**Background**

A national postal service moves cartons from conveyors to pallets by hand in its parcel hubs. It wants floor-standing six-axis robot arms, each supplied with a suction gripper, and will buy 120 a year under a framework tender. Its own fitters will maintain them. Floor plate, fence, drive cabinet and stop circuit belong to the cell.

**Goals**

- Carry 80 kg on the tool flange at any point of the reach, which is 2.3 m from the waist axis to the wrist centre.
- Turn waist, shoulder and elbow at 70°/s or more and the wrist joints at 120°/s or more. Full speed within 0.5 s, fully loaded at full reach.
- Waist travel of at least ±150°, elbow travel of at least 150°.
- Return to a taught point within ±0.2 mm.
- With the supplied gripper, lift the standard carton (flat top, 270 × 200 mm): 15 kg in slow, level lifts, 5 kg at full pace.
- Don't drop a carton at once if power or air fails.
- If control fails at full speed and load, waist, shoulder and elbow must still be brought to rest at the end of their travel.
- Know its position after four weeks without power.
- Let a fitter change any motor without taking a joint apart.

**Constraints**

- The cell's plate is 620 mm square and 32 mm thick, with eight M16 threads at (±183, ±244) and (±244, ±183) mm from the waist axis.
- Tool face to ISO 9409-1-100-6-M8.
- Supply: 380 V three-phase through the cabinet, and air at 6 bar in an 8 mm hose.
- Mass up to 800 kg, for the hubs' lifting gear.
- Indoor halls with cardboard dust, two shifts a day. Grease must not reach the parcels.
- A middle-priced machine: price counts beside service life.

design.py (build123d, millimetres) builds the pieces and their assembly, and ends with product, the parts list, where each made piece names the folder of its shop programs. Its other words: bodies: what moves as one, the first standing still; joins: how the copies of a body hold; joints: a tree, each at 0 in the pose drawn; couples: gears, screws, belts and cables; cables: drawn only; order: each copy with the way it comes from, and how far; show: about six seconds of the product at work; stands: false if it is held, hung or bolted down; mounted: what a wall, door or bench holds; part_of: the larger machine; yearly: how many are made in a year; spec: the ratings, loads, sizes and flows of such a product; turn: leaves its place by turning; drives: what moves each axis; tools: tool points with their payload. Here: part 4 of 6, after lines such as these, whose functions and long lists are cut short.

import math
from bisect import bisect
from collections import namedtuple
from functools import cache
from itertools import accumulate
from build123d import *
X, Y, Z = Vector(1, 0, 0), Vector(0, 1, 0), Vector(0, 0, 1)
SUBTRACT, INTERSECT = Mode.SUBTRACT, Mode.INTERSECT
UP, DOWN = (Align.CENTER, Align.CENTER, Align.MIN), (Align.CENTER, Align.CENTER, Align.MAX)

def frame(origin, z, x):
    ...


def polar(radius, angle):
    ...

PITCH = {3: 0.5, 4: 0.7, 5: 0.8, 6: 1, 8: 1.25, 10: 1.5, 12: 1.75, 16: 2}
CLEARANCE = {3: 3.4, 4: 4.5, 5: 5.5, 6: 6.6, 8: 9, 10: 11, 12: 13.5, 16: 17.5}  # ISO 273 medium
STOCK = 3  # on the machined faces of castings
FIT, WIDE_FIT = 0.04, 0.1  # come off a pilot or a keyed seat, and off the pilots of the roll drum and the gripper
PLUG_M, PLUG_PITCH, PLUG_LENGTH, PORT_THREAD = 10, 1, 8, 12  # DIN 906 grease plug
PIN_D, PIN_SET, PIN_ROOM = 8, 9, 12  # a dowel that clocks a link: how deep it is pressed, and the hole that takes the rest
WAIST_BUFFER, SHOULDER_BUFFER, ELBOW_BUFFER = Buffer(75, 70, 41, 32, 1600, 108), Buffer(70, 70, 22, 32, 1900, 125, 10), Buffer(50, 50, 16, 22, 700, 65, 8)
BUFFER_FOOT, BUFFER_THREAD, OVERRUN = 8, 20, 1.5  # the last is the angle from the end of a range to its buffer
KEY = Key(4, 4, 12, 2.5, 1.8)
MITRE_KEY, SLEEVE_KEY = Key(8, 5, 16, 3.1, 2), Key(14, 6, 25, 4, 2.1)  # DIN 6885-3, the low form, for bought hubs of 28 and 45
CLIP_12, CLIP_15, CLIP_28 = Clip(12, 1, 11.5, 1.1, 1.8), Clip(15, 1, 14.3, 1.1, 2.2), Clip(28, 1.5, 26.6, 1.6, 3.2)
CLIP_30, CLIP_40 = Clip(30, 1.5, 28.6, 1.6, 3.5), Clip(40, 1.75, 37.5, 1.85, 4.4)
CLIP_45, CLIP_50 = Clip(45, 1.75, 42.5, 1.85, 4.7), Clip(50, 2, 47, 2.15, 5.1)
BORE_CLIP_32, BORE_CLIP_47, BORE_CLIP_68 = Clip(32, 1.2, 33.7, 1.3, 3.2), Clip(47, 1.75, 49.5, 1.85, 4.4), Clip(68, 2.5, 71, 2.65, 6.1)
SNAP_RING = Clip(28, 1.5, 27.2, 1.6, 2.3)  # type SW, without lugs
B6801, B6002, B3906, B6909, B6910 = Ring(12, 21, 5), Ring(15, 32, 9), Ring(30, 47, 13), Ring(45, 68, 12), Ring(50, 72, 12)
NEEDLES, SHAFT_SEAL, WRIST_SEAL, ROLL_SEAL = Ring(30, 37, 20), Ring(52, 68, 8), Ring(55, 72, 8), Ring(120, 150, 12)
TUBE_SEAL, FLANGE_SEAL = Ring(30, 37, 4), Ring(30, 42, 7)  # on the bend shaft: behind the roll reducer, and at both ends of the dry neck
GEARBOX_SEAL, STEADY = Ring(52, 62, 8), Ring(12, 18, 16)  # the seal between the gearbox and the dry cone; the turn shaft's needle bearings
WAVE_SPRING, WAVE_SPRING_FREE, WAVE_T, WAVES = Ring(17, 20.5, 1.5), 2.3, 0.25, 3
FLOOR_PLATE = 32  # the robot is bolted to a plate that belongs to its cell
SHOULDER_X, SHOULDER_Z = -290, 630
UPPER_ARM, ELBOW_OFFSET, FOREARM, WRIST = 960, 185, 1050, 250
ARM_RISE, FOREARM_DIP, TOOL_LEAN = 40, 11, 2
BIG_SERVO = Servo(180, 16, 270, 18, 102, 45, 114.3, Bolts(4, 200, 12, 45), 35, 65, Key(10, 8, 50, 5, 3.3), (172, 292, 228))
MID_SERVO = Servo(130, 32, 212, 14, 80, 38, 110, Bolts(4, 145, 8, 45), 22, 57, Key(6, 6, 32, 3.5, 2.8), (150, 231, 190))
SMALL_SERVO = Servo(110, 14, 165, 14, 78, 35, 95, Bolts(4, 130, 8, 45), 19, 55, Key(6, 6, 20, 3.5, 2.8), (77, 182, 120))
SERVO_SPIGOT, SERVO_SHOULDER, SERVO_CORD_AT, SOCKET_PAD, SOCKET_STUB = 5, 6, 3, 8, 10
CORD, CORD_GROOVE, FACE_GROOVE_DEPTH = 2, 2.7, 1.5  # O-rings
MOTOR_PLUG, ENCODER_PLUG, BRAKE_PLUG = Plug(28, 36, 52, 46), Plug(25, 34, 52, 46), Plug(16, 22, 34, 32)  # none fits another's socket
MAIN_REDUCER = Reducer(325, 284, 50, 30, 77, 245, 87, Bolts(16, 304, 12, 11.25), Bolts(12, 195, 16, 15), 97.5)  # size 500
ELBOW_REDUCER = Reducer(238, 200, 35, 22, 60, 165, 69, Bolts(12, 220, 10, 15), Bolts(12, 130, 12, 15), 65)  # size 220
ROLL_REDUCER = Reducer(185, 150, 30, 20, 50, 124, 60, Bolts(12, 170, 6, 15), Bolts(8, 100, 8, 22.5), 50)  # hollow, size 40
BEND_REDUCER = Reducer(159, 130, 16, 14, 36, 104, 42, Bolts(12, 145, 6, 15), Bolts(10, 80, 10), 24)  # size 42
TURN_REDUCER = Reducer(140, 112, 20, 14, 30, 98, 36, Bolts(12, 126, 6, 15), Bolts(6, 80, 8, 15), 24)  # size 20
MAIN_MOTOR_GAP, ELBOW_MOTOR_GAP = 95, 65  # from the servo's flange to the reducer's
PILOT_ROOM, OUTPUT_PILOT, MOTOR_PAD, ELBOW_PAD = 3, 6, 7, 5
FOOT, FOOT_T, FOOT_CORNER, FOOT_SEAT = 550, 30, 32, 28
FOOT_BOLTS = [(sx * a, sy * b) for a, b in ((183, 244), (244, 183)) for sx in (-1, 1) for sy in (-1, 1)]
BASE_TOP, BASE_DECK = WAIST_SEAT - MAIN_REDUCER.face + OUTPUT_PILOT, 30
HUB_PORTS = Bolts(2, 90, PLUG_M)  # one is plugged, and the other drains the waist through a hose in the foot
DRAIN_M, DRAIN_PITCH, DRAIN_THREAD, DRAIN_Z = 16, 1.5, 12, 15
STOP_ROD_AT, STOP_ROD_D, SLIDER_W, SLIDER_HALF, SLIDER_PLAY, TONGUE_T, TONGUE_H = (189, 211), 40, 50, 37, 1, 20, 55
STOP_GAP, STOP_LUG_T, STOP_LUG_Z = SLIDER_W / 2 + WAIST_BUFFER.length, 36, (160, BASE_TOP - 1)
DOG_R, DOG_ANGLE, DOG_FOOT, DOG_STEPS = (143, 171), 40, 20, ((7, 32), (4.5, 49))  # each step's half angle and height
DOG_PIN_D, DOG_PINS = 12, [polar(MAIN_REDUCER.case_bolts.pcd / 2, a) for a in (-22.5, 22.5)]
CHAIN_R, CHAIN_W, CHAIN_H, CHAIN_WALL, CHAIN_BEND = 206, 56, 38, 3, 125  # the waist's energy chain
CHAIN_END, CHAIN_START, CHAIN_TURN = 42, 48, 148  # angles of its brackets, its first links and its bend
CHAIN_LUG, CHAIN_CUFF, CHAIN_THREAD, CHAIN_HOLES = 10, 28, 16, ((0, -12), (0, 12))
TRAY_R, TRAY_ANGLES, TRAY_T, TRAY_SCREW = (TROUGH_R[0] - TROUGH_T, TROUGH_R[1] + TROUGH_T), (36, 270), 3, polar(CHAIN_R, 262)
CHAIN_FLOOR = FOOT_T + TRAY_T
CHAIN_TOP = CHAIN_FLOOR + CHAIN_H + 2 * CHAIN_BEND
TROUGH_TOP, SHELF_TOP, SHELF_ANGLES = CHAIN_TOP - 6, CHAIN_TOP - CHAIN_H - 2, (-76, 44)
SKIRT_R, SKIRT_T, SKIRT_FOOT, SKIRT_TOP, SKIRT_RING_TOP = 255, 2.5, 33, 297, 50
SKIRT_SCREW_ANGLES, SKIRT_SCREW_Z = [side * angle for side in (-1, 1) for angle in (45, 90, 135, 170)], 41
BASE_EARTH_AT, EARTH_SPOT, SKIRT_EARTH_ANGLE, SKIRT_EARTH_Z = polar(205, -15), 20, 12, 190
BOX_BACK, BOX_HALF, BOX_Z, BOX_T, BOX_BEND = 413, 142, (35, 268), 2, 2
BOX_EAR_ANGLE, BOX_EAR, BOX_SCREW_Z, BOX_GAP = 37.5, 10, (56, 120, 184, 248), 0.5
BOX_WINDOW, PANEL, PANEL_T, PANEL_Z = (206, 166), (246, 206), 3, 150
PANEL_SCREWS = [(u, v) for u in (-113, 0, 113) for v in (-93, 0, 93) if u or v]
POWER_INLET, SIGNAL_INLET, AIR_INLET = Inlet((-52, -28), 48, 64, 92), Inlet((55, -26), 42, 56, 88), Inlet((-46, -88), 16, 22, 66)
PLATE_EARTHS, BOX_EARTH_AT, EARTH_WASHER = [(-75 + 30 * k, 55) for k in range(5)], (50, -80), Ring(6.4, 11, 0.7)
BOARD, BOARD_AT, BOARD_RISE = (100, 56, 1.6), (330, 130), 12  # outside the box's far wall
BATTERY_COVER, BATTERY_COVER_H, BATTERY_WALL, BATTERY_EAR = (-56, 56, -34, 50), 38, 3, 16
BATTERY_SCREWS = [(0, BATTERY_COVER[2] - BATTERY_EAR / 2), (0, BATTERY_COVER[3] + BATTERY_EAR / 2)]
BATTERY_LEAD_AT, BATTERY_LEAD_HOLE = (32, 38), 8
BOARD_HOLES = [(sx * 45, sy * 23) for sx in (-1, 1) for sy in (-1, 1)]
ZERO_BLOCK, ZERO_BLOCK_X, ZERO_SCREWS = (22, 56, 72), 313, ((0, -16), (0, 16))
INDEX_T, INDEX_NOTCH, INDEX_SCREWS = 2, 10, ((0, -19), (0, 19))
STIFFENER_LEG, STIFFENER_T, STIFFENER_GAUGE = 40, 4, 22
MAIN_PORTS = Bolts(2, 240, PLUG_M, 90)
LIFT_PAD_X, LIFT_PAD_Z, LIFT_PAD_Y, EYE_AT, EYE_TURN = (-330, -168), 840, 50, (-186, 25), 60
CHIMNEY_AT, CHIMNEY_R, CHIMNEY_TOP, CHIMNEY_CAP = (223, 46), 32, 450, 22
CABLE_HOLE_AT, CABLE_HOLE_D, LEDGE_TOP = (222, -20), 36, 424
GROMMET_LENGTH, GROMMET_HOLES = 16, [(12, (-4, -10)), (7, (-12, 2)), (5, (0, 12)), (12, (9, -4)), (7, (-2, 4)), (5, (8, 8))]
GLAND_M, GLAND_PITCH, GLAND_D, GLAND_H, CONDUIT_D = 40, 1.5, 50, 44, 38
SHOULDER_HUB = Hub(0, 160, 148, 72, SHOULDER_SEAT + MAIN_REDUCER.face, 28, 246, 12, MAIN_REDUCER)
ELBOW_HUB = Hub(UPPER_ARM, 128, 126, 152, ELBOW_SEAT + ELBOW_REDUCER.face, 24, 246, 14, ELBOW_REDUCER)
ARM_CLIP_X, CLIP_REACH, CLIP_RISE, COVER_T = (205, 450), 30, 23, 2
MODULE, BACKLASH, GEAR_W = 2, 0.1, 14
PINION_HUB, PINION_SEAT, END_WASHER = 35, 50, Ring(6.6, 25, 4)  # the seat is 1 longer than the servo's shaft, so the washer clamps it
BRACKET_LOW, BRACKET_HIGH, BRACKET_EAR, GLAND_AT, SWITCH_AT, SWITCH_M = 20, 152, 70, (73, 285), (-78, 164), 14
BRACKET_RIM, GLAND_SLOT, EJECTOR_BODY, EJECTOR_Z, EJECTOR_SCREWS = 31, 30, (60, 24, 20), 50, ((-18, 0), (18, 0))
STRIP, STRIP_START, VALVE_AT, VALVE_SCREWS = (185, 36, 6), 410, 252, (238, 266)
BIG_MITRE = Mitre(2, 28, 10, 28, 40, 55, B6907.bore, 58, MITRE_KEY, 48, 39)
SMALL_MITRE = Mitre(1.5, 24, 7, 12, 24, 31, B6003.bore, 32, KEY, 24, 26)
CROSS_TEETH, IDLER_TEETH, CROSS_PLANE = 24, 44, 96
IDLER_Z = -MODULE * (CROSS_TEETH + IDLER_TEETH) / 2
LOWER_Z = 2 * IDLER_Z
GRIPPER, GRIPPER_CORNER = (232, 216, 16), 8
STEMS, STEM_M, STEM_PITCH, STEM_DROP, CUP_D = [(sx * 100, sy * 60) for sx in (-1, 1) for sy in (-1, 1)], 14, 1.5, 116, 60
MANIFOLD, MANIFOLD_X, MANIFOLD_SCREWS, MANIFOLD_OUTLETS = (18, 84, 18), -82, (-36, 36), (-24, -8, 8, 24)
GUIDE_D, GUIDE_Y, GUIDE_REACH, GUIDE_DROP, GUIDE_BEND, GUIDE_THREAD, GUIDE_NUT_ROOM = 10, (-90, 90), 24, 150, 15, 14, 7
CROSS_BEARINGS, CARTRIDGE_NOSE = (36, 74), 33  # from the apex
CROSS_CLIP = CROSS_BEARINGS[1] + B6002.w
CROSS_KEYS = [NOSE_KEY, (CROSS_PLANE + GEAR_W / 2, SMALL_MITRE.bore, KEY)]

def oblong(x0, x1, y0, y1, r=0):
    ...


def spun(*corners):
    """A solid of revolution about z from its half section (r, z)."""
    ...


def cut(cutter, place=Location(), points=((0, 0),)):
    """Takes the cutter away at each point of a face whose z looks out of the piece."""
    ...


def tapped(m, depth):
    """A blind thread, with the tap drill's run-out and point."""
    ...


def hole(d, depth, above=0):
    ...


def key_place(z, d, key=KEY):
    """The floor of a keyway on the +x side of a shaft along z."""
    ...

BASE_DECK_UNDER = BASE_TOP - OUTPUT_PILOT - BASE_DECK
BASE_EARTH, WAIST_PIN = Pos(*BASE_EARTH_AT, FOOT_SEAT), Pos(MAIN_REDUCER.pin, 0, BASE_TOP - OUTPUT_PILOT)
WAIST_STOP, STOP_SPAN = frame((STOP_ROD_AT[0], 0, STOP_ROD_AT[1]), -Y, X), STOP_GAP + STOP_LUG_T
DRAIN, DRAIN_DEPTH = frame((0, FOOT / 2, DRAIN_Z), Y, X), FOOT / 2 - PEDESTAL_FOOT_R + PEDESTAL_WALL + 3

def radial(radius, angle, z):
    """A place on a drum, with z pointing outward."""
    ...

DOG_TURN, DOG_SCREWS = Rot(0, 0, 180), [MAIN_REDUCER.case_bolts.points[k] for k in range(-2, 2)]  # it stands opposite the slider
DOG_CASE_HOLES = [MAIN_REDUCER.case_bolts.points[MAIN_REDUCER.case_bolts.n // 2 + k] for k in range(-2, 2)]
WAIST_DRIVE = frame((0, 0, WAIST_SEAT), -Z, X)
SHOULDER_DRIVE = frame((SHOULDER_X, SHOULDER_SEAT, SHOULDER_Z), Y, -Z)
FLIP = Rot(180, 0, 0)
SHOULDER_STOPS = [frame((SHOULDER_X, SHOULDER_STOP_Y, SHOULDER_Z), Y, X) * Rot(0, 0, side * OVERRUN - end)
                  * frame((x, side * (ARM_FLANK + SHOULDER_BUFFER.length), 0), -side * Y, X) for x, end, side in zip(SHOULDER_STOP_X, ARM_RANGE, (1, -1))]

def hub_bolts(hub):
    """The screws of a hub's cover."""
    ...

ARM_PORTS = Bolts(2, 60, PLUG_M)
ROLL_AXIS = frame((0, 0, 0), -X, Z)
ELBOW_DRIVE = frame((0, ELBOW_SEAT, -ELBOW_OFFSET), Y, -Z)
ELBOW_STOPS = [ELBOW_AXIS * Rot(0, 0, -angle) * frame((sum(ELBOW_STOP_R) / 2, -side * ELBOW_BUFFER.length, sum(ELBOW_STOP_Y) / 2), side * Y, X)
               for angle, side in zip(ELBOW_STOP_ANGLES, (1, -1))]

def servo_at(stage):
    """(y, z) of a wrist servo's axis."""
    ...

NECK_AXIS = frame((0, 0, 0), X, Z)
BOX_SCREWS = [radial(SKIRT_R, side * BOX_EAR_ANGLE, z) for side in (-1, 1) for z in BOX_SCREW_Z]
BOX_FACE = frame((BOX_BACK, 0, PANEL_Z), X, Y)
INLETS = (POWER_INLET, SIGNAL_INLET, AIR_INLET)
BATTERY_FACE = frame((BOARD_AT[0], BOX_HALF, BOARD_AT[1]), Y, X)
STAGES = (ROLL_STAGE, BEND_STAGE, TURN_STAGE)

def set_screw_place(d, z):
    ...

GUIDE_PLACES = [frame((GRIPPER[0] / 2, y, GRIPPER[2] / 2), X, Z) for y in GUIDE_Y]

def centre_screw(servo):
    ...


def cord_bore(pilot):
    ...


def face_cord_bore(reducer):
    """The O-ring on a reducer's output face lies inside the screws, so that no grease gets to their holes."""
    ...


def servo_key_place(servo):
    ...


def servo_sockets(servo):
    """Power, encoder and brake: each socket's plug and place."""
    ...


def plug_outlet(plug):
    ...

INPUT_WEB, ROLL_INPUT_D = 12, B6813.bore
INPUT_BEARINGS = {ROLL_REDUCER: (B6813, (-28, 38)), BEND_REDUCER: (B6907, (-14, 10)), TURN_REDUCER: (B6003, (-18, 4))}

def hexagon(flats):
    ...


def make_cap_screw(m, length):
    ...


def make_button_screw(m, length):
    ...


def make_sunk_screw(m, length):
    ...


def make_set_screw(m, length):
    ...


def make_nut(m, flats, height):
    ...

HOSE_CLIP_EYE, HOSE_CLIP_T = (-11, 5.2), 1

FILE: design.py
def make_buffer(buffer):
    """A tube on a rod, or one with a foot under the head of its screw."""
    r, inner, high = buffer.d / 2, buffer.bore / 2, buffer.length
    foot = [(inner, BUFFER_FOOT), (CLEARANCE[buffer.m] / 2, BUFFER_FOOT), (CLEARANCE[buffer.m] / 2, 0)] if buffer.m else [(inner, 0)]
    return spun((r, 0, 4), (r, high, 4), (inner, high), *foot)


# ================================================================ bought: connectors and air fittings
INLET_FLANGE, INLET_STUB, INLET_TAIL, LOCK_NUT, GLAND_THREAD, GLAND_BORE = 4, 18, 14, 6, 14, 32
SPLIT, FILM_HINGE = 0.3, 0.8


def make_socket(inlet):
    """A panel socket, with the panel's face on z = 0."""
    r = inlet.thread / 2
    return spun((0, -INLET_TAIL + 4), (r - 4, -INLET_TAIL + 4), (r - 4, -INLET_TAIL), (r, -INLET_TAIL), (r, 0), (inlet.nut / 2, 0),
                (inlet.nut / 2, INLET_FLANGE), (r, INLET_FLANGE), (r, INLET_STUB), (0, INLET_STUB))


def make_inlet_plug(inlet):
    r, nut, end = inlet.thread / 2, inlet.nut / 2, inlet.length
    with BuildPart() as plug:
        add(spun((r, INLET_FLANGE + 2), (nut, INLET_FLANGE + 2, 1), (nut, 28, 1), (r + 2, 28), (r - 6, end - 14), (r - 8, end - 14), (r - 8, end - 8),
                 (r - 4, end - 8), (r - 4, end, 2), (r / 2 + 1, end),
                 (r / 2 + 1, end - 12), (0, end - 12), (0, INLET_STUB), (r, INLET_STUB)))
        with BuildSketch(Plane.XY.offset(INLET_FLANGE)):
            with PolarLocations(nut, 12):
                Rectangle(3, 5)
        extrude(amount=30, mode=SUBTRACT)
        extrude(Plane.XY.offset(end - 8) * oblong(-5, 5, -r - 3, r + 3, 2), 7)  # the ears of the cable clamp
        cut(hole(r + 2, 12), Pos(0, 0, end))
        with Locations(radial(r - 4, 135, 38)):  # the shell's locking screw
            Cylinder(3.5, 7, align=UP)
    return plug.part


def make_air_inlet():
    r = AIR_INLET.thread / 2
    with BuildPart() as inlet:
        add(spun((4, -INLET_TAIL), (r, -INLET_TAIL), (r, AIR_INLET.length / 2), (r + 2, AIR_INLET.length / 2), (r + 2, AIR_INLET.length, 1),
                 (4, AIR_INLET.length)))
        extrude(hexagon(AIR_INLET.nut), 8)
        cut(hole(8, 8), Pos(0, 0, 8))
    return inlet.part


def split_open(radius):
    """Parts a gland or its nut into two halves, all but a film hinge at this radius."""
    extrude(oblong(-GLAND_D, radius - FILM_HINGE, -SPLIT / 2, SPLIT / 2), GLAND_H + 1, both=True, mode=SUBTRACT)


def make_gland():
    """For corrugated conduit, with its thread toward -z; its halves latch round the finished harness."""
    r = GLAND_D / 2
    with BuildPart() as gland:
        add(spun((GLAND_BORE / 2, -GLAND_THREAD), (GLAND_M / 2, -GLAND_THREAD), (GLAND_M / 2, 0), (r, 0), (r, 10), (r - 2, 11), (r - 2, 15), (r, 16),
                 (r - 1, GLAND_H, 2), (CONDUIT_D / 2 + 0.5, GLAND_H), (CONDUIT_D / 2 + 0.5, 16), (GLAND_BORE / 2, 16)))
        split_open(r)
    return gland.part


def make_gland_nut():
    m, flats = LOCK_NUTS["Gland nut"]
    with BuildPart() as nut:
        add(make_nut(m, flats, LOCK_NUT))
        split_open(flats / math.sqrt(3))
    return nut.part


def make_grommet():
    """Slit, and squeezed by its hole, so that it grips each lead; the slits are left out."""
    r = CABLE_HOLE_D / 2 + 0.4
    with BuildPart() as grommet:
        add(spun((0, 0), (r, 0, 0.6), (r, -GROMMET_LENGTH, 1.5), (0, -GROMMET_LENGTH)))
        for d, at in GROMMET_HOLES:
            cut(hole(d, GROMMET_LENGTH), Pos(*at))
    return grommet.part


def make_lead_grommet():
    """For the battery's lead, with the sheet's outer face on z = 0."""
    r = BATTERY_LEAD_HOLE / 2
    return spun((1.5, 2), (r + 2, 2, 1), (r + 2, 0), (r, 0), (r, -BOX_T), (r + 0.8, -BOX_T), (r - 1, -BOX_T - 3), (1.5, -BOX_T - 3))


HOSE_D, SWITCH_H, SWITCH_PORT = 8, 96, (-19, 0, 30)


def push_in(place, length):
    """A push-in port for the hose, standing on a face."""
    with Locations(place):
        Cylinder(7, length, align=UP)
    cut(hole(HOSE_D + 0.2, 6), place * Pos(0, 0, length))


def make_drain_fitting():
    """Under the waist reducer."""
    with BuildPart() as fitting:
        Cylinder(PLUG_M / 2, PLUG_LENGTH, align=DOWN)
        extrude(hexagon(15), 6)
        push_in(Pos(0, 0, 6), PORT)
        cut(hole(6, PLUG_LENGTH, 6 + PORT))
    return fitting.part


def make_drain_outlet():
    """A hose union with a screw cap, in the foot's far edge."""
    with BuildPart() as outlet:
        add(spun((0, -DRAIN_THREAD), (DRAIN_M / 2, -DRAIN_THREAD), (DRAIN_M / 2, 7), (10, 7), (10, 18, 2), (0, 18)))
        extrude(hexagon(20), 6)
        cut(hole(HOSE_D + 0.2, 6), Pos(0, 0, -DRAIN_THREAD) * FLIP)
    return outlet.part


def make_pressure_switch():
    """Stands on a stud; its one port takes the sensing line from the cups' side of the valve."""
    with BuildPart() as switch:
        add(spun((0, -16), (SWITCH_M / 2, -16), (SWITCH_M / 2, 0), (10, 0), (10, SWITCH_H - 26), (7, SWITCH_H - 26), (7, SWITCH_H, 2), (0, SWITCH_H)))
        extrude(oblong(SWITCH_PORT[0] - 9, 12, -11, 11, 3), 16)
        push_in(Pos(SWITCH_PORT[0], 0, 16), SWITCH_PORT[2] - 16)
    return switch.part


VALVE, VALVE_COIL, PORT = (38, 22, 22), (20, 24, 36), 12
# The valve's inlet, the gauge port of its outlet, and its outlet.
VALVE_PORTS = [*(frame((x, VALVE[1] / 2, VALVE[2] / 2), Y, Z) for x in (9, -9)), frame((-VALVE[0] / 2, 0, VALVE[2] / 2), -X, Z)]


def make_valve():
    length, wide, high = VALVE
    with BuildPart() as valve:
        extrude(oblong(-length / 2, length / 2, -wide / 2, wide / 2, 2), high)
        for place in VALVE_PORTS:
            push_in(place, PORT)
        cut(tapped(4, 9), FLIP, [(VALVE_AT - s, 0) for s in VALVE_SCREWS])
    return valve.part


def make_valve_coil():
    length, wide, high = VALVE_COIL
    with BuildPart() as coil:
        extrude(oblong(-length / 2, length / 2, -wide / 2, wide / 2, 4), high)
        extrude(Plane.XY.offset(high) * hexagon(12), 3)
    return coil.part


EJECTOR_PORTS = [frame((side * EJECTOR_BODY[0] / 2, 0, EJECTOR_BODY[2] / 2), side * X, Z) for side in (1, -1)]  # compressed air, vacuum
MANIFOLD_PORTS = [*(Pos(0, y, MANIFOLD[2]) for y in MANIFOLD_OUTLETS), frame((-MANIFOLD[0] / 2, 0, MANIFOLD[2] / 2), -X, Z)]  # the last leads to the valve


def air_block(size, holes, ports):
    x, y, high = size
    with BuildPart() as block:
        extrude(oblong(-x / 2, x / 2, -y / 2, y / 2, 2), high)
        cut(hole(CLEARANCE[4], high), Pos(0, 0, high), holes)
        for place in ports:
            push_in(place, PORT)
    return block.part


def make_ejector():
    return air_block(EJECTOR_BODY, EJECTOR_SCREWS, EJECTOR_PORTS)


def make_manifold():
    return air_block(MANIFOLD, [(0, y) for y in MANIFOLD_SCREWS], MANIFOLD_PORTS)


STEM_TOP, STEM_THREAD, CUP_H, CUP_THREAD = 36, 14, 16, 13.16  # G1/4


def make_stem():
    """A rigid cup holder, so that only the cup gives; z = 0 is the top of the gripper's plate, and +z points to the cup."""
    end = STEM_DROP - CUP_H
    with BuildPart() as stem:
        add(spun((0, -STEM_TOP), (6, -STEM_TOP, 1), (6, 16 - STEM_TOP), (5, 16 - STEM_TOP), (5, -STEM_THREAD), (STEM_M / 2, -STEM_THREAD),
                 (STEM_M / 2, GRIPPER[2] + STEM_THREAD), (6, GRIPPER[2] + STEM_THREAD),
                 (6, end - 14), (0, end - 14)))
        extrude(Plane.XY.offset(end) * hexagon(17), -15)
        cut(hole(CUP_THREAD, 10), Pos(0, 0, end))
        cut(hole(HOSE_D + 0.2, 6), Pos(0, 0, -STEM_TOP) * FLIP)
        cut(hole(4, STEM_DROP + STEM_TOP), Pos(0, 0, STEM_DROP))
    return stem.part


def make_cup():
    r = CUP_D / 2
    return spun((2, -8), (CUP_THREAD / 2, -8), (CUP_THREAD / 2, 0), (17, 0, 2), (19, 7), (r, CUP_H - 1.5), (r, CUP_H), (r - 2, CUP_H), (16, CUP_H - 5),
                (2, CUP_H - 5))


# ================================================================ where the links stand
SHOULDER = Vector(SHOULDER_X, 0, SHOULDER_Z)
ARM_WAY = Vector(polar(1, ARM_RISE)[0], 0, polar(1, ARM_RISE)[1])
ARM = frame(SHOULDER, Y, ARM_WAY)
FORE = Pos(SHOULDER + ARM_WAY * UPPER_ARM) * Rot(0, -FOREARM_DIP, 0) * Pos(0, 0, ELBOW_OFFSET)
NECK = FORE * Pos(-FOREARM, 0, 0)
YOKE = Pos(NECK.position) * Rot(0, TOOL_LEAN, 0)
TOOL = YOKE * frame((0, 0, -WRIST), -Z, X)
HOME, STAND = Location(), Pos(0, 0, FLOOR_PLATE)


def point(place, *p):
    return (place * Pos(*p)).position


def way(place, direction):
    return point(place, direction) - place.position


def along(place, z):
    return place * Pos(0, 0, z)


def station(s):
    return along(FORE * ROLL_AXIS, s)


def in_mesh(driver, teeth, follower, follower_teeth, pitch_point):
    """Turns the follower so that its gap takes the driver's tooth; also gives its turns for one of the driver's."""
    a, b = (point(place.inverse(), pitch_point) for place in (driver, follower))
    sense = round(way(driver, Z.cross(a).normalized()).dot(way(follower, Z.cross(b).normalized())))
    tooth = math.atan2(a.Y, a.X) * teeth / math.tau
    turn = (math.degrees(math.atan2(b.Y, b.X)) - sense * (tooth - 0.5) * 360 / follower_teeth) % (360 / follower_teeth)
    return follower * Rot(0, 0, turn), sense * teeth / follower_teeth


def spur_mesh(driver, teeth, follower, follower_teeth):
    centre = point(driver.inverse(), follower.position)
    return in_mesh(driver, teeth, follower, follower_teeth, point(driver, Vector(centre.X, centre.Y).normalized() * MODULE * teeth / 2))


def mitre_mesh(driver, follower, mitre):
    return in_mesh(driver, mitre.teeth, follower, mitre.teeth, driver.position + (way(driver, Z) + way(follower, Z)) * mitre.module * mitre.teeth / 2)


WRIST_SERVOS = [FORE * frame((-stage.servo, *servo_at(stage)), -X, sockets) for stage, sockets in zip(STAGES, (-Y, -Y, Z))]
(ROLL_ROTOR, ROLL_STEP), (BEND_ROTOR, BEND_STEP), (TURN_ROTOR, TURN_STEP) = (spur_mesh(station(0), stage.wheel, servo, stage.pinion) for stage,
    servo in zip(STAGES, WRIST_SERVOS))
APEX = NECK * NECK_AXIS
BEND_GEAR, BEND_SENSE = mitre_mesh(APEX, NECK * frame((0, 0, 0), Y, X), BIG_MITRE)
UPPER_CROSS, UPPER_SENSE = mitre_mesh(APEX, NECK * frame((0, 0, 0), -Y, X), SMALL_MITRE)
IDLER_AXIS, IDLER_STEP = spur_mesh(UPPER_CROSS, CROSS_TEETH, YOKE * frame((0, 0, IDLER_Z), -Y, X), IDLER_TEETH)
LOWER_CROSS, LOWER_STEP = spur_mesh(IDLER_AXIS, IDLER_TEETH, YOKE * frame((0, 0, LOWER_Z), -Y, X), CROSS_TEETH)
TURN_GEAR, TURN_SENSE = mitre_mesh(LOWER_CROSS, YOKE * frame((0, 0, LOWER_Z), -Z, X), SMALL_MITRE)
NECK_SIDE, YOKE_SIDE = NECK * frame((0, 0, 0), -Y, X), YOKE * frame((0, 0, LOWER_Z), -Y, X)

# ================================================================ the list of pieces
TEAL, BLACK = "#0a93b5 paint", "#161616 paint"
IRON, CAST_ALUMINIUM, ALUMINIUM, SHEET, STEEL, GEAR_STEEL = "ductile iron", "aluminium A356", "aluminium 6061-T6", "steel DC01", "steel C45", "case-hardening steel 16MnCr5"
TOUGH_STEEL, STAINLESS = "alloy steel 42CrMo4", ("stainless steel 304", "stainless steel")
MADE = {
    "Base": (IRON, TEAL), "Turntable": (IRON, TEAL), "Upper arm": (IRON, TEAL),
    "Elbow housing": (CAST_ALUMINIUM, TEAL), "Neck": (CAST_ALUMINIUM, TEAL), "Yoke": (CAST_ALUMINIUM, TEAL),
    "Near skirt": (SHEET, BLACK), "Far skirt": (SHEET, BLACK), "Connector box": (SHEET, TEAL), "Connector plate": (SHEET, TEAL),
        "Shoulder cover": (SHEET, TEAL), "Elbow cover": (SHEET, TEAL),
    "Harness bracket": ("mild steel S235", TEAL), "Valve strip": STAINLESS, "Zero block": ("mild steel S235", TEAL),
        "Battery board": ("FR4", "green plastic"),
    "Hatch cover": (ALUMINIUM, TEAL), "Motor plate": (ALUMINIUM, TEAL), "Roll housing": (ALUMINIUM, TEAL), "Roll cap": (ALUMINIUM, TEAL),
        "Far cheek": (ALUMINIUM, TEAL), "Wrist cover": (ALUMINIUM, TEAL),
    "Roll flange": (STEEL, "blackened steel"), "Tool flange": (STEEL, "blackened steel"), "Trunnion": (STEEL, "steel"), "Cartridge": (STEEL, "steel"),
        "Idler pin": (STEEL, "steel"),
    "Roll shaft": (STEEL, "steel"), "Bend shaft": ("hardened shaft steel", "steel"), "Turn shaft": ("hardened shaft steel", "steel"), "Cross shaft": (STEEL, "steel"),
    "Stop rod": (TOUGH_STEEL, "blackened steel"), "Stop slider": (TOUGH_STEEL, "blackened steel"),
    **{name: (GEAR_STEEL, "steel") for name in ("Roll pinion", "Bend pinion", "Turn pinion", "Roll wheel", "Bend wheel", "Turn wheel", "Cross wheel", "Idler")},
    "Wrist gasket": ("rubber NBR", "black rubber"), "Gripper plate": (ALUMINIUM, "aluminium"), "Guide rod": (TOUGH_STEEL, "zinc steel"),
    "Stop dog": (TOUGH_STEEL, "blackened steel"), "Chain tray": STAINLESS, "Box stiffener": ("mild steel S235", TEAL),
    "Battery cover": ("PA12", "black plastic"),
    "Inner chain guide": STAINLESS, "Outer chain guide": STAINLESS, "Chain shelf": STAINLESS, "Index plate": STAINLESS, "Roll spacer": (STEEL, "steel"),
}
PIECES = {name: {"folder": name.lower().replace(" ", "_"), "material": material, "finish": finish} for name, (material, finish) in MADE.items()}


def thread(male, d, pitch, place, length):
    return {"male": male, "d": d, "pitch": pitch, "from": place.position, "to": point(place, 0, 0, length)}


def buy(name, what, finish="steel", material="steel", **more):
    PIECES[name] = {"bought": what, "finish": finish, "material": material, **more}


SERVOS = {"Main": (BIG_SERVO, "AC servo motor, 180 frame, 35 Nm at rest, 32 Nm at 2500 rpm, 8.4 kW, 3000 rpm at most, 380 V, 24 V brake, 23-bit absolute encoder", 30000),
          "Elbow": (MID_SERVO, "AC servo motor, 130 frame, 15 Nm, 3.8 kW, 380 V, 24 V brake, 23-bit absolute encoder", 13700),
          "Wrist": (SMALL_SERVO, "AC servo motor, 110 frame, 6 Nm, 1.8 kW, 380 V, 24 V brake, 23-bit absolute encoder", 7850)}
for size, (servo, what, grams) in SERVOS.items():
    buy(f"{size} servo", what, BLACK, "aluminium", grams=round(0.27 * grams),
        threads=[thread(True, plug.thread, 1.5, place, SOCKET_STUB) for plug, place in servo_sockets(servo)])
    buy(f"{size} stator", what, "copper", grams=round(0.38 * grams))
    buy(f"{size} rotor", what, grams=round(0.22 * grams),
        threads=[thread(False, centre_screw(servo), PITCH[centre_screw(servo)], Pos(0, 0, servo.shaft_length), -21)])
    buy(f"{size} brake", what, "blackened steel", grams=round(0.12 * grams))
    buy(f"{size} encoder", what, "green plastic", "FR4", grams=round(0.01 * grams))
    buy(f"{size} servo O-ring", f"ORING {cord_bore(servo.pilot)}x{CORD}", "black rubber", "rubber NBR")
    buy(f"{size} servo key", "parallel key DIN6885 A {} x {} x {}, steel C45".format(*servo.key))
REDUCERS = {"Main": (MAIN_REDUCER, "cycloidal reducer, size 500, 193:1, 4900 Nm", (19500, 36000, 1500)),
            "Elbow": (ELBOW_REDUCER, "cycloidal reducer, size 220, 164:1, 2200 Nm", (8000, 13300, 700)),
            "Roll": (ROLL_REDUCER, "hollow cycloidal reducer, size 40, 89:1, 400 Nm, input in its own bearings", (4700, 6200, 1300)),
            "Bend": (BEND_REDUCER, "cycloidal reducer, size 42, 105:1, 412 Nm, input in its own bearings", (2400, 3200, 500)),
            "Turn": (TURN_REDUCER, "cycloidal reducer, size 20, 81:1, 167 Nm, input in its own bearings", (1400, 3100, 100))}
for size, (reducer, what, grams) in REDUCERS.items():
    bolts = reducer.output_bolts
    buy(f"{size} reducer case", what, grams=grams[0])
    buy(f"{size} reducer output", what, grams=grams[1],
        threads=[thread(False, bolts.m, PITCH[bolts.m], Pos(*p, reducer.face), -2 * bolts.m - 2) for p in bolts.points])
    buy(f"{size} reducer input", what, grams=grams[2])
    buy(f"{size} case O-ring", f"ORING {cord_bore(reducer.pilot)}x{CORD}", "black rubber", "rubber NBR")
    if size in ("Main", "Elbow"):
        buy(f"{size} output O-ring", f"ORING {face_cord_bore(reducer)}x{CORD}", "black rubber", "rubber NBR")
    else:
        buy(f"{size} input inner ring", what)
        buy(f"{size} input outer ring", what)
for name, mitre in (("Big mitre gear", BIG_MITRE), ("Small mitre gear", SMALL_MITRE)):
    buy(name, f"mitre gear, module {mitre.module}, {mitre.teeth} teeth, bore {mitre.bore} with keyway {mitre.key.w} x {mitre.key.t2}, hardened steel",
        threads=[thread(False, 4, PITCH[4], set_screw_place(mitre.hub, mitre.screw_at), -6)])
# The ball bearings are sealed, and so part one gear room from the next; lip seals part the gear rooms from the dry cone and neck.
for name, what in (("6801", "ball bearing 6801-2RS, 12 x 21 x 5"), ("6002", "ball bearing 6002-2RS, 15 x 32 x 9"), ("6909", "ball bearing 6909-2RS, 45 x 68 x 12"),
                   ("6910", "ball bearing 6910-2RS, 50 x 72 x 12"),
                   ("3906", "double-row angular contact ball bearing 3906-2RS, 30 x 47 x 13")):
    buy(f"Inner ring {name}", what)
    buy(f"Outer ring {name}", what)
for name in ("Needle cup", "Needles"):
    buy(name, "needle roller bearing, drawn cup, 30 x 37 x 20")
for name in ("Steady cup", "Steady needles"):
    buy(name, "needle roller bearing HK1216-2RS, drawn cup, sealed and greased, 12 x 18 x 16")
for name, seal in (("Shaft seal", SHAFT_SEAL), ("Roll seal", ROLL_SEAL), ("Wrist seal", WRIST_SEAL), ("Tube seal", TUBE_SEAL), ("Flange seal", FLANGE_SEAL),
                   ("Gearbox seal", GEARBOX_SEAL)):
    buy(name, "rotary shaft seal {} x {} x {}, type A, nbr".format(*seal), "black rubber", "rubber NBR")
for clip in (CLIP_12, CLIP_15, CLIP_28, CLIP_30, CLIP_40, CLIP_45, CLIP_50, BORE_CLIP_32, BORE_CLIP_47, BORE_CLIP_68):
    kind = "shaft circlip DIN 471" if clip.groove < clip.d else "bore circlip DIN 472"
    buy(f"Circlip {clip.d}", f"{kind} {clip.d} x {clip.t}, groove {clip.groove} x {clip.slot}", "blackened steel", "spring steel", flexible=True)
buy("Snap ring", "snap ring for shafts, without lugs, SW {} x {}, groove {} x {}".format(*SNAP_RING), "blackened steel", "spring steel", flexible=True)
buy("End washer", "shaft end washer {} x {} x {}, hardened steel".format(*END_WASHER), "blackened steel")
buy("Dog dowel", f"hardened dowel pin ISO8734 {DOG_PIN_D} x {2 * DOG_FOOT}")
KEYS = {KEY: "Key", MITRE_KEY: "Mitre key", SLEEVE_KEY: "Sleeve key"}
for size, name in KEYS.items():
    buy(name, "parallel key DIN6885 A {} x {} x {}, steel C45".format(*size) + ", low form" * (size is not KEY))
buy("Wave spring", f"wave washer for a {B6801.d} bore, {WAVE_T} thick, free height {WAVE_SPRING_FREE}, 28 N at {WAVE_SPRING.w}", material="spring steel", flexible=True)
BUFFERS = {WAIST_BUFFER: "Waist buffer", SHOULDER_BUFFER: "Shoulder buffer", ELBOW_BUFFER: "Elbow buffer"}
for size, name in BUFFERS.items():
    buy(name, "elastomer buffer {} x {}, bore {}, 55 Shore D, stroke {}, {} J, {} kN".format(*size), "black rubber", "TPU")
buy("Chain bracket", f"end bracket with strain relief for a circular energy chain, 50 x 32 inside, bend radius {CHAIN_BEND}", "black plastic", "PA6-GF30")
buy("Lead grommet", f"rubber grommet for a hole of {BATTERY_LEAD_HOLE}, 3 mm lead", "black rubber", "rubber NBR")
buy("Hose clip", f"P-clip for {HOSE_D} mm, steel band 12 wide, M5", "blackened steel")
buy("Earth washer", "serrated lock washer DIN6798 A 6.4", "zinc steel", "spring steel")
buy("Drain fitting", "straight push-in fitting M10x1, 8 mm hose", "nickel", "brass", threads=[thread(True, PLUG_M, PLUG_PITCH, HOME, -PLUG_LENGTH)])
buy("Drain outlet", "push-in union M16x1.5 with screw cap, 8 mm hose", "nickel", "brass", threads=[thread(True, DRAIN_M, DRAIN_PITCH, HOME, -DRAIN_THREAD)])
buy("Nose cap", "rubber-covered end cap 50 x 7, nbr", TEAL, "rubber NBR")
buy("Grease plug", "taper screw plug DIN906 M10x1, steel, hexagon socket 5", TEAL, threads=[thread(True, PLUG_M, PLUG_PITCH, HOME, -PLUG_LENGTH)])
buy("Eye bolt", "eye bolt DIN580 M10, 230 kg, steel C15E, zinc-plated", "zinc steel", threads=[thread(True, 10, PITCH[10], HOME, -17)])
buy("Cable grommet", f"multi-hole rubber grommet {CABLE_HOLE_D} x {GROMMET_LENGTH}, slit, for six cables", "black rubber", "rubber NBR")
buy("Conduit clip", "conduit clip for 38 mm, steel band 15 wide, M6", "zinc steel")
# The harness is crimped and tested on the bench. Its contact inserts, 22 across at most, pass the turntable's bare holes of 36 and 38 one after the other.
# The chain's crossbars, the two-part conduit, the split glands and grommet and the plugs' split shells are then closed round it on the robot.
PLUGS = {MOTOR_PLUG: ("Motor plug", "6 poles, 40 A"), ENCODER_PLUG: ("Encoder plug", "12 poles, 3 A"), BRAKE_PLUG: ("Brake plug", "3 poles, 5 A")}
buy("Socket cap", "screw cap for a circular socket, size 16", "black plastic", "PA6", threads=[thread(False, BRAKE_PLUG.thread, 1.5, Pos(0, 0, 1), SOCKET_STUB - 1)])
for plug, (name, poles) in PLUGS.items():
    what = f"keyed angled circular plug, size {plug.thread}, {poles}, split shell, crimp insert"
    buy(name, what, BLACK, "aluminium", threads=[thread(False, plug.thread, 1.5, Pos(0, 0, 1), SOCKET_STUB - 1)])
for name, inlet, poles in (("Power", POWER_INLET, "7 poles 40 A, 3 poles 25 A and 28 poles 10 A, 500 V"), ("Signal", SIGNAL_INLET, "42 poles, 5 A")):
    buy(f"{name} socket", f"circular panel socket M{inlet.thread}, {poles}", "aluminium", "aluminium",
        threads=[thread(True, inlet.thread, 1.5, HOME, -INLET_TAIL), thread(True, inlet.thread, 1.5, Pos(0, 0, INLET_FLANGE), INLET_STUB - INLET_FLANGE)])
    buy(f"{name} plug", f"circular cable plug M{inlet.thread}, {poles}", "aluminium", "aluminium",
        threads=[thread(False, inlet.thread, 1.5, Pos(0, 0, INLET_FLANGE + 2), INLET_STUB - INLET_FLANGE - 2)])
LOCK_NUTS = {"Power socket nut": (POWER_INLET.thread, 56), "Signal socket nut": (SIGNAL_INLET.thread, 50), "Air inlet nut": (AIR_INLET.thread, 22),
             "Gland nut": (GLAND_M, 50), "Lock nut": (SWITCH_M, 19)}
for name, (m, flats) in LOCK_NUTS.items():
    buy(name, f"lock nut M{m}x1.5, {flats} across flats", "nickel", "brass", threads=[thread(False, m, 1.5, HOME, LOCK_NUT)])
PIECES["Gland nut"].update(bought=f"split lock nut M{GLAND_M}x1.5, two halves that latch", finish="black plastic", material="PA6")
buy("Air inlet", "bulkhead push-in fitting M16x1.5, 8 mm hose, 10 bar", "black plastic", "acetal (POM)",
    threads=[thread(True, AIR_INLET.thread, 1.5, HOME, -INLET_TAIL)])
buy("Conduit gland", f"split gland M{GLAND_M}x1.5 for 38 mm two-part corrugated conduit, two halves that latch", "black plastic", "PA6",
    threads=[thread(True, GLAND_M, GLAND_PITCH, HOME, -GLAND_THREAD)])

buy("Pressure switch", "pressure switch 24 V, for vacuum, -1 to 0 bar, with a mounting stud M14x1.5 and an 8 mm push-in port", "white plastic", "PA6", grams=90,
    threads=[thread(True, SWITCH_M, 1.5, HOME, -16)])
VALVE_NAME = "3/2 solenoid valve for vacuum, direct acting, normally open, 24 V 3 W, 8 mm push-in ports, gauge port on the outlet"
buy("Solenoid valve", VALVE_NAME, "brass", "brass", grams=90, threads=[thread(False, 4, PITCH[4], Pos(VALVE_AT - s, 0, 0), 9) for s in VALVE_SCREWS])
buy("Valve coil", VALVE_NAME, "black plastic", "PA6", grams=40)
buy("Vacuum ejector", "vacuum ejector, 40 l/min, with non-return valve and pneumatic air saver, 8 mm push-in ports, 6 bar", "aluminium", "aluminium")
buy("Vacuum manifold", "manifold with four outlets, 8 mm push-in ports", "aluminium", "aluminium")
buy("Cup holder", "rigid suction cup holder M14x1.5, G1/4, 8 mm push-in, plain 4 mm bore", "nickel", "brass",
    threads=[thread(True, STEM_M, STEM_PITCH, Pos(0, 0, -STEM_THREAD), GRIPPER[2] + 2 * STEM_THREAD),
             thread(False, CUP_THREAD, 1.337, Pos(0, 0, STEM_DROP - CUP_H), -10)])
buy("Suction cup", "flat suction pad 60 x 16, nitrile, G1/4 male, 95 N", "black rubber", "rubber NBR", threads=[thread(True, CUP_THREAD, 1.337, HOME, -8)])
PIECES.update({"Board standoff": {"bought": f"STANDOFF M3x{BOARD_RISE}"}, "Earth stud": {"bought": "STUD M6x20"}, "Cheek washer": {"bought": "ISO7089 M10"},
               "Earth nut": {"bought": "ISO4032 M6"},
               "Clinch nut": {"bought": "CLINCH M4"}, "Guide nut": {"bought": "ISO4035 M10"}, "Plate dowel": {"bought": "ISO2338 6x20"},
               "Dowel": {"bought": "ISO2338 8x20"}})
CAP, BUTTON, SUNK, SET = "ISO4762", "ISO7380", "ISO10642", "ISO4026"
BRIGHT, DARK = "zinc steel", "blackened steel"
# Cap screws are of grade 12.9, and all screws but the earth's go in with threadlocker; neither is listed
SCREWS = {
    "Foot bolt": (CAP, 16, 60, TEAL), "Skirt screw": (BUTTON, 5, 12, DARK), "Box screw": (BUTTON, 4, 8, TEAL), "Panel screw": (CAP, 4, 8, TEAL),
        "Board screw": (CAP, 3, 6, BRIGHT), "Zero block screw": (CAP, 6, 16, BRIGHT),
    "Main case screw": (CAP, 12, 50, DARK), "Main output screw": (CAP, 16, 55, DARK), "Main servo screw": (CAP, 12, 35, DARK),
        "Main input screw": (CAP, 8, 30, DARK), "Hub cover screw": (BUTTON, 5, 10, TEAL),
    "Elbow case screw": (CAP, 10, 40, DARK), "Elbow output screw": (CAP, 12, 45, DARK), "Elbow input screw": (CAP, 6, 25, DARK),
        "Servo screw": (CAP, 8, 25, TEAL), "Clip screw": (CAP, 6, 10, BRIGHT),
    "Drum screw": (CAP, 6, 30, TEAL), "Roll case screw": (CAP, 6, 70, DARK), "Roll output screw": (CAP, 8, 45, DARK), "Neck screw": (CAP, 8, 45, TEAL),
        "Plate screw": (CAP, 6, 25, TEAL), "Pad screw": (CAP, 6, 55, TEAL),
    "Hatch screw": (SUNK, 4, 12, TEAL), "Strip screw": (CAP, 5, 16, BRIGHT), "Valve screw": (CAP, 4, 12, BRIGHT), "Bracket screw": (CAP, 6, 12, BRIGHT),
        "Earth screw": (CAP, 6, 10, BRIGHT), "Idler screw": (CAP, 5, 40, DARK), "Wrist case screw": (CAP, 6, 25, DARK), "Trunnion screw": (CAP, 5, 16, DARK),
    "Cartridge screw": (BUTTON, 4, 10, DARK), "Bend output screw": (CAP, 10, 35, DARK), "Cheek screw": (CAP, 10, 40, DARK), "Cover screw": (CAP, 4, 16, DARK),
        "Tool flange screw": (CAP, 8, 30, DARK),
    "Gripper screw": (CAP, 8, 25, DARK), "Ejector screw": (CAP, 4, 25, BRIGHT), "Pinion screw": (CAP, 6, 20, DARK), "Mitre set screw": (SET, 4, 6, DARK),
    "Shoulder buffer screw": (CAP, SHOULDER_BUFFER.m, 25, DARK), "Elbow buffer screw": (CAP, ELBOW_BUFFER.m, 25, DARK), "Index screw": (BUTTON, 4, 8, BRIGHT),
    "Dog screw": (CAP, 12, 70, DARK), "Chain screw": (BUTTON, 6, 16, BRIGHT), "Hose clip screw": (BUTTON, 5, 8, DARK),
}
PIECES.update({name: {"bought": f"{kind} M{m}x{length}", "finish": finish} for name, (kind, m, length, finish) in SCREWS.items()})
PIECES["Foot bolt"]["hosted"] = True
PIECES["Guide rod"]["threads"] = [thread(True, GUIDE_D, PITCH[GUIDE_D], Pos(0, 0, -GUIDE_THREAD), GUIDE_THREAD + GUIDE_NUT_ROOM)]
PIECES["Gripper plate"]["threads"] = [thread(False, GUIDE_D, PITCH[GUIDE_D], place, -GUIDE_THREAD - 2)
    for place in GUIDE_PLACES] + [thread(False, STEM_M, STEM_PITCH, Pos(*p), GRIPPER[2]) for p in STEMS]


def make_screw(name):
    kind, m, length, _ = SCREWS[name]
    return {CAP: make_cap_screw, BUTTON: make_button_screw, SUNK: make_sunk_screw, SET: make_set_screw}[kind](m, length)


# ================================================================ the order of assembly, which also gives each copy its body and place
PLACES, BODIES, JOINS = {}, {"base": []}, []


def fit(name, body, place):
    PLACES.setdefault(name, []).append(STAND * place)
    BODIES.setdefault(body, []).append(last(name))
    return last(name)


def last(name):
    return f"{name}-{len(PLACES[name])}"


def step(copies, place, *moves):
    """The moves lead from the copies' place outward, in the axes of that place."""
    moves = [way(place, Z * m if isinstance(m, (int, float)) else Vector(m)) for m in moves]
    if len(moves) > 1:
        return {"put": copies, "path": moves}
    return {"put": copies, "from": moves[0].normalized(), "travel": round(moves[0].length)} if moves else {"put": copies}


def put(name, body, place, *moves, at=((0, 0),), join=None):
    copies = [fit(name, body, place * Pos(*p)) for p in at]
    if join:
        JOINS.extend([copy, last(join[1]), join[0]] for copy in copies)
    return step(copies, place, *moves)


def screws(name, body, place, at=((0, 0),), *moves):
    return put(name, body, place, *(moves or [SCREWS[name][2] + 2]), at=at)


def flange_screws(name, body, place, bolts):
    """Screws beside a tube, which come in from the side."""
    return [screws(name, body, place, [p], SCREWS[name][2] + 2, Vector(p).normalized() * 120) for p in bolts.points]


def group(name, steps, place, *moves):
    """Built aside, then put on as one."""
    return [{"group": name, "steps": steps}, step(["@" + name], place, *moves)]


def bearing(name, inner, outer, place, *moves, on=None, seat=None):
    rings = [fit(f"Inner ring {name}", inner, place), fit(f"Outer ring {name}", outer, place)]
    JOINS.extend([copy, last(mate), "press"] for copy, mate in zip(rings, (on, seat)) if mate)
    return step(rings, place, *moves)


def circlip(clip, body, place, mate, *moves):
    return put("Snap ring" if clip is SNAP_RING else f"Circlip {clip.d}", body, place, *moves, join=("snap", mate))


def key(body, place, z, d, size, *moves):
    return put(KEYS[size], body, place * key_place(z, d, size), 5, *moves)


def mitre_gear(name, mitre, body, apex, *moves):
    seat = apex * set_screw_place(mitre.bore - FIT + 2 * SCREWS["Mitre set screw"][2], mitre.screw_at)
    return [put(name, body, apex, *moves), screws("Mitre set screw", body, seat)]


def servo_unit(size, body, rotor_body, place, rotor=None):
    servo, rotor = SERVOS[size][0], rotor or place
    parts = [fit(f"{size} {part}", body, place) for part in ("servo", "stator", "brake", "encoder")] + [fit(f"{size} rotor", rotor_body, rotor)]
    return [step(parts, place), put(f"{size} servo O-ring", body, along(place, SERVO_CORD_AT), 70),
            put(f"{size} servo key", rotor_body, rotor * servo_key_place(servo), 12)]


SOCKETS = {}


def servo_plugs(axis, size, body, place, outlet):
    steps, SOCKETS[axis] = [], []
    for plug, socket in servo_sockets(SERVOS[size][0]):
        seat = frame((place * socket).position, way(place, X), outlet)
        steps.append(put("Socket cap" if (size, plug) == ("Wrist", BRAKE_PLUG) else PLUGS[plug][0], body, seat, SOCKET_STUB + 2))
        SOCKETS[axis].append(seat * plug_outlet(plug))
    return steps


def servo_screws(name, size, body, place):
    servo = SERVOS[size][0]
    return screws(name, body, along(place, -servo.flange) * FLIP, servo.bolts.points)


def grease_plugs(body, place, ports):
    return put("Grease plug", body, place, PLUG_LENGTH + 2, at=ports.points)


def side_plugs(body, link, places):
    return [put("Grease plug", body, link * along(place, -1), PLUG_LENGTH + 2) for place in places]


def end_stop(buffer, body, place):
    name = BUFFERS[buffer]
    return [put(name, body, place, 20), screws(f"{name} screw", body, along(place, BUFFER_FOOT), ((0, 0),), buffer.length + 20)]


def hose_clip(body, place):
    return [put("Hose clip", body, place, 20), screws("Hose clip screw", body, along(place, HOSE_CLIP_T))]


def chain_end(body, z, up, *aside):
    seat = Rot(0, 0, CHAIN_END) * frame((CHAIN_R, 0, z), up, Y)
    return [put("Chain bracket", body, seat, 60, *aside), screws("Chain screw", body, along(seat, CHAIN_WALL), CHAIN_HOLES, 60, *aside)]


def earth_stud(sheet, place, thickness):
    """The place is on the face that takes the lead's eye, which is masked from the coat."""
    return [put("Earth stud", "base", along(place, -thickness), -30, join=("press", sheet)), put("Earth washer", "base", place, 30),
            put("Earth nut", "base", along(place, EARTH_WASHER.w), 30)]


def reducer_unit(size, case, output, drive, rotor=None, turned_to=None):
    reducer = REDUCERS[size][0]
    parts = [fit(f"{size} reducer case", case, drive),
             fit(f"{size} reducer output", output, turned_to or drive)] + ([fit(f"{size} reducer input", *rotor)] if rotor else [])
    for z in INPUT_BEARINGS[reducer][1] if rotor else ():
        parts += [fit(f"{size} input inner ring", rotor[0], along(drive, z)), fit(f"{size} input outer ring", output, along(drive, z))]
    steps = [step(parts, drive), put(f"{size} case O-ring", case, along(drive, -2 * CORD), -reducer.behind - 40),
             put("Dowel", output, (turned_to or drive) * Pos(reducer.pin, 0, reducer.face - PIN_SET), 20, join=("press", f"{size} reducer output"))]
    return steps + ([] if rotor else [put(f"{size} output O-ring", output, along(drive, reducer.face - FACE_GROOVE_DEPTH + CORD / 2), 10)])


def mount_reducer(axis, size, case, output, drive, link, spared=()):
    reducer = REDUCERS[size][0]
    return [*group(f"{axis} reducer", reducer_unit(size, case, output, drive, None, frame(drive.position, way(drive, Z), way(link, X))), drive, 150),
            screws(f"{size} case screw", case, along(drive, reducer.flange), [p for p in reducer.case_bolts.points if p not in spared])]


def mount_servo(axis, size, body, drive, gap, ports, floor, outlet):
    place, rotor, servo = along(drive, -gap), f"{axis} rotor", SERVOS[size][0]
    steps = [*servo_unit(size, body, rotor, place), put(f"{size} reducer input", rotor, place, 70),
             screws(f"{size} input screw", rotor, along(place, servo.shaft_length + INPUT_WEB), ((0, 0),), 140)]
    return [grease_plugs(body, along(place, floor) * FLIP, ports), *group(f"{axis} servo", steps, place, -450),
            servo_screws("Main servo screw" if size == "Main" else "Servo screw", size, body, place), *servo_plugs(axis, size, body, place, outlet)]


def close_hub(hub, name):
    back, far = ARM * Pos(hub.x, 0, hub.seat + hub.web), ARM * Pos(hub.x, 0, hub.far)
    size = "Main" if hub is SHOULDER_HUB else "Elbow"
    return [screws(f"{size} output screw", "upper arm", back, hub.reducer.output_bolts.points, 150), grease_plugs("upper arm", along(back, STOCK), ARM_PORTS),
            put(name, "upper arm", far, 20), screws("Hub cover screw", "upper arm", along(far, COVER_T), hub_bolts(hub).points)]


def wrist_servo(axis, place, rotor):
    """Each pinion passes its servo's pilot, so a servo is changed with the motor plate in place."""
    body, pinion = f"{axis} rotor", f"{axis.title()} pinion"
    unit = servo_unit("Wrist", "forearm", body, place, rotor)
    end = along(rotor, SERVO_SHOULDER + PINION_SEAT)
    gear = [put(pinion, body, along(rotor, SERVO_SHOULDER), 60), put("End washer", body, end, 40),
            screws("Pinion screw", body, along(end, END_WASHER.w), ((0, 0),), 60)]
    return [*group(f"{axis} servo", unit + gear, place, -120), servo_screws("Servo screw", "Wrist", "forearm", place)]


def clinch_nuts(sheet, places):
    """Each place is on the sheet's inner face, with z away from the sheet."""
    return [put("Clinch nut", "base", place, 10, join=("press", sheet)) for place in places]


def skirt_half(name, side):
    inside = [radial(SKIRT_R - SKIRT_T, side * BOX_EAR_ANGLE, z) * FLIP for z in BOX_SCREW_Z]
    return group(name.lower(), [put(name, "base", HOME), *clinch_nuts(name, inside), *earth_stud(name, SKIRT_EARTHS[side], SKIRT_T)], HOME, (0, side * 300, 0))


def chain_trough():
    """Welded aside, lowered with its opening over the stop's lugs, and turned home."""
    steps = [put("Chain tray", "base", Pos(0, 0, FOOT_T)), put("Inner chain guide", "base", HOME, 20, join=("weld", "Chain tray")),
             put("Outer chain guide", "base", HOME, TROUGH_TOP, join=("weld", "Chain tray")),
             put("Chain shelf", "base", Pos(0, 0, SHELF_TOP - TRAY_T), 60, join=("weld", "Inner chain guide"))]
    JOINS.append([last("Chain shelf"), last("Outer chain guide"), "weld"])
    built, lowered = group("chain trough", steps, HOME, BASE_TOP)
    return [built, {**lowered, "turn": {"at": STAND.position, "axis": Z, "angle": 180 - sum(TRAY_ANGLES) / 2}}]


def needle_bearing(names, body, place, mate, *moves):
    cup, needles = (fit(name, body, place) for name in names)
    JOINS.append([cup, last(mate), "press"])
    return step([cup, needles], place, *moves)


def cross_shaft(name, body, housing, holder, axis, seat):
    """A cross shaft with its bearings and its mitre gear, in the trunnion or the cartridge."""
    first = put(holder, housing, seat)
    steps = [put("Cross shaft", body, axis), bearing("6002", body, housing, along(axis, CROSS_BEARINGS[0]), -40, on="Cross shaft"),
             bearing("6002", body, housing, along(axis, CROSS_BEARINGS[1]), 50, on="Cross shaft")]
    return [first, *group(name, steps, axis, 100), circlip(BORE_CLIP_32, housing, along(axis, CROSS_CLIP), holder, 40),
            key(body, axis, *CROSS_KEYS[0]), *mitre_gear("Small mitre gear", SMALL_MITRE, body, axis, -30), key(body, axis, *CROSS_KEYS[1])]


def cross_wheel(body, axis, copy):
    steps = [put("Cross wheel", body, along(axis, CROSS_PLANE), 40), put("Circlip 12", body, along(axis, CROSS_PLANE + GEAR_W), 20)]
    JOINS.append([last("Circlip 12"), copy, "snap"])
    return steps


def drive_wheel(axis, shaft_name, stage, start, seat, clip, *moves):
    body = f"{axis} shaft"
    return [key(body, station(start), *seat, (-80, 0, 0)), put(f"{axis.title()} wheel", body, station(stage.plane), *moves, -80),
            circlip(clip, body, station(stage.plane - clip.t), shaft_name, -80)]


PANEL_FACE = along(BOX_FACE, PANEL_T)
SKIRT_EARTHS = {side: radial(SKIRT_R, side * SKIRT_EARTH_ANGLE, SKIRT_EARTH_Z) for side in (-1, 1)}
BOX_WALL, DOG_SEAT = along(BATTERY_FACE, -BOX_T), along(WAIST_DRIVE, MAIN_REDUCER.flange) * DOG_TURN
BOX_EARTH, PANEL_EARTHS = BOX_WALL * Pos(*BOX_EARTH_AT) * FLIP, [BOX_FACE * Pos(*p) * FLIP for p in PLATE_EARTHS]
HUB_DRAIN, HUB_PLUG = (Pos(*p, BASE_DECK_UNDER + 8) * FLIP for p in HUB_PORTS.points)
# The base stands on trestles until its underside is screwed and plugged.
BASE_STEPS = [
    put("Base", "base", HOME),
    put("Earth washer", "base", BASE_EARTH, 20),
    screws("Earth screw", "base", along(BASE_EARTH, EARTH_WASHER.w)),
    put("Stop slider", "base", WAIST_STOP, (100, 0, 0)),
    put("Waist buffer", "base", WAIST_STOP, (100, 0, 0), at=[(0, 0, -STOP_GAP), (0, 0, SLIDER_W / 2)]),
    put("Stop rod", "base", WAIST_STOP, 2 * STOP_SPAN + 20),
    *[circlip(CLIP_40, "base", along(end, STOP_SPAN), "Stop rod", 10) for end in (WAIST_STOP, WAIST_STOP * FLIP)],
    *chain_trough(),
    screws("Chain screw", "base", Pos(0, 0, CHAIN_FLOOR), [TRAY_SCREW]),
    *chain_end("base", CHAIN_FLOOR, Z, (0, -120, 0)),
    *group("turntable", [put("Turntable", "turntable", HOME), put("Eye bolt", "turntable", Pos(*EYE_AT, LIFT_PAD_Z) * Rot(0, 0, EYE_TURN), 20),
                         *mount_reducer("waist", "Main", "turntable", "base", WAIST_DRIVE, HOME, DOG_CASE_HOLES), *chain_end("turntable", CHAIN_TOP, -Z),
                         put("Dog dowel", "turntable", along(DOG_SEAT, -DOG_FOOT), 80, at=DOG_PINS, join=("press", "Main reducer case")),
                         put("Stop dog", "turntable", DOG_SEAT, 80), screws("Dog screw", "turntable", along(DOG_SEAT, DOG_FOOT), DOG_SCREWS)], HOME, 100),
    screws("Main output screw", "base", Pos(0, 0, BASE_DECK_UNDER) * FLIP, MAIN_REDUCER.output_bolts.points, 60),
    put("Grease plug", "base", HUB_PLUG, PLUG_LENGTH + 2),
    put("Drain fitting", "base", HUB_DRAIN, PLUG_LENGTH + 2),
    put("Drain outlet", "base", DRAIN, 20),
    *skirt_half("Near skirt", -1),
    *skirt_half("Far skirt", 1),
    *[screws("Skirt screw", "base", radial(SKIRT_R, angle, SKIRT_SCREW_Z)) for angle in SKIRT_SCREW_ANGLES],
    *group("connector box", [
        put("Connector box", "base", HOME),
        *clinch_nuts("Connector box", [BOX_FACE * Pos(*p, -BOX_T) * FLIP for p in PANEL_SCREWS] + [BOX_WALL * Pos(*p) * FLIP for p in BATTERY_SCREWS]),
        put("Box stiffener", "base", frame((ZERO_BLOCK_X - STIFFENER_GAUGE, 0, BOX_Z[1] - BOX_T), -Z, Y), (0, -150, 0), join=("weld", "Connector box")),
        *earth_stud("Connector box", BOX_EARTH, BOX_T),
        put("Zero block", "base", Pos(ZERO_BLOCK_X, 0, BOX_Z[1]), 20),
        screws("Zero block screw", "base", Pos(ZERO_BLOCK_X, 0, BOX_Z[1] - BOX_T - STIFFENER_T) * FLIP, ZERO_SCREWS, 60, (-150, 0, 0)),
        put("Index plate", "base", Pos(ZERO_BLOCK_X, 0, BOX_Z[1] + ZERO_BLOCK[2]), 20),
        screws("Index screw", "base", Pos(ZERO_BLOCK_X, 0, BOX_Z[1] + ZERO_BLOCK[2] + INDEX_T), INDEX_SCREWS),
        put("Board standoff", "base", BOX_WALL, -20, at=BOARD_HOLES, join=("press", "Connector box")),
        put("Lead grommet", "base", BATTERY_FACE, 20, at=[BATTERY_LEAD_AT], join=("snap", "Connector box")),
        put("Battery board", "base", along(BOX_WALL, BOARD_RISE), 20),
        screws("Board screw", "base", along(BOX_WALL, BOARD_RISE + BOARD[2]), BOARD_HOLES)], HOME, (100, 0, 0)),
    *[screws("Box screw", "base", along(place, BOX_T)) for place in BOX_SCREWS],
    put("Battery cover", "base", BATTERY_FACE, 50),
    screws("Box screw", "base", along(BATTERY_FACE, BATTERY_WALL), BATTERY_SCREWS),
    *group("connector plate", [
        put("Connector plate", "base", BOX_FACE),
        *[s for place in PANEL_EARTHS for s in earth_stud("Connector plate", place, PANEL_T)],
        *[s for name, inlet in zip(("Power socket", "Signal socket", "Air inlet"), INLETS)
          for s in (put(name, "base", PANEL_FACE * Pos(*inlet.at), 20), put(f"{name} nut", "base", BOX_FACE * Pos(*inlet.at) * FLIP, 20))]], BOX_FACE, 50),
    screws("Panel screw", "base", PANEL_FACE, PANEL_SCREWS),
    put("Power plug", "base", PANEL_FACE * Pos(*POWER_INLET.at), 20),
    put("Signal plug", "base", PANEL_FACE * Pos(*SIGNAL_INLET.at), 20),
    *[screws("Foot bolt", "base", Pos(0, 0, FOOT_SEAT), [p], 70, Vector(p).normalized() * 120) for p in FOOT_BOLTS],
]
CHIMNEY = Pos(*CHIMNEY_AT, CHIMNEY_TOP)
ARM_STEPS = [
    *mount_servo("waist", "Main", "turntable", WAIST_DRIVE, MAIN_MOTOR_GAP, MAIN_PORTS, MOTOR_PAD, -Y),
    put("Conduit gland", "turntable", CHIMNEY, 20),
    put("Cable grommet", "turntable", Pos(*CABLE_HOLE_AT, LEDGE_TOP), 30, join=("press", "Turntable")),
    *mount_reducer("shoulder", "Main", "turntable", "upper arm", SHOULDER_DRIVE, ARM),
    *[s for place in SHOULDER_STOPS for s in end_stop(SHOULDER_BUFFER, "turntable", place)],
    put("Upper arm", "upper arm", ARM, 80),
    *close_hub(SHOULDER_HUB, "Shoulder cover"),
    *mount_servo("shoulder", "Main", "turntable", SHOULDER_DRIVE, MAIN_MOTOR_GAP, MAIN_PORTS, MOTOR_PAD, X),
    put("Conduit clip", "upper arm", ARM * Pos(0, CLIP_REACH, SHOULDER_HUB.far), 20, at=[(x, 0) for x in ARM_CLIP_X]),
    screws("Clip screw", "upper arm", ARM * Pos(0, CLIP_REACH, SHOULDER_HUB.far + 2), [(x, 0) for x in ARM_CLIP_X]),
    *group("elbow", [put("Elbow housing", "forearm", FORE), *mount_reducer("elbow", "Elbow", "forearm", "upper arm", FORE * ELBOW_DRIVE, ARM),
                     *[s for place in ELBOW_STOPS for s in end_stop(ELBOW_BUFFER, "forearm", FORE * place)]], FORE, (0, -120, 0)),
    *close_hub(ELBOW_HUB, "Elbow cover"),
]
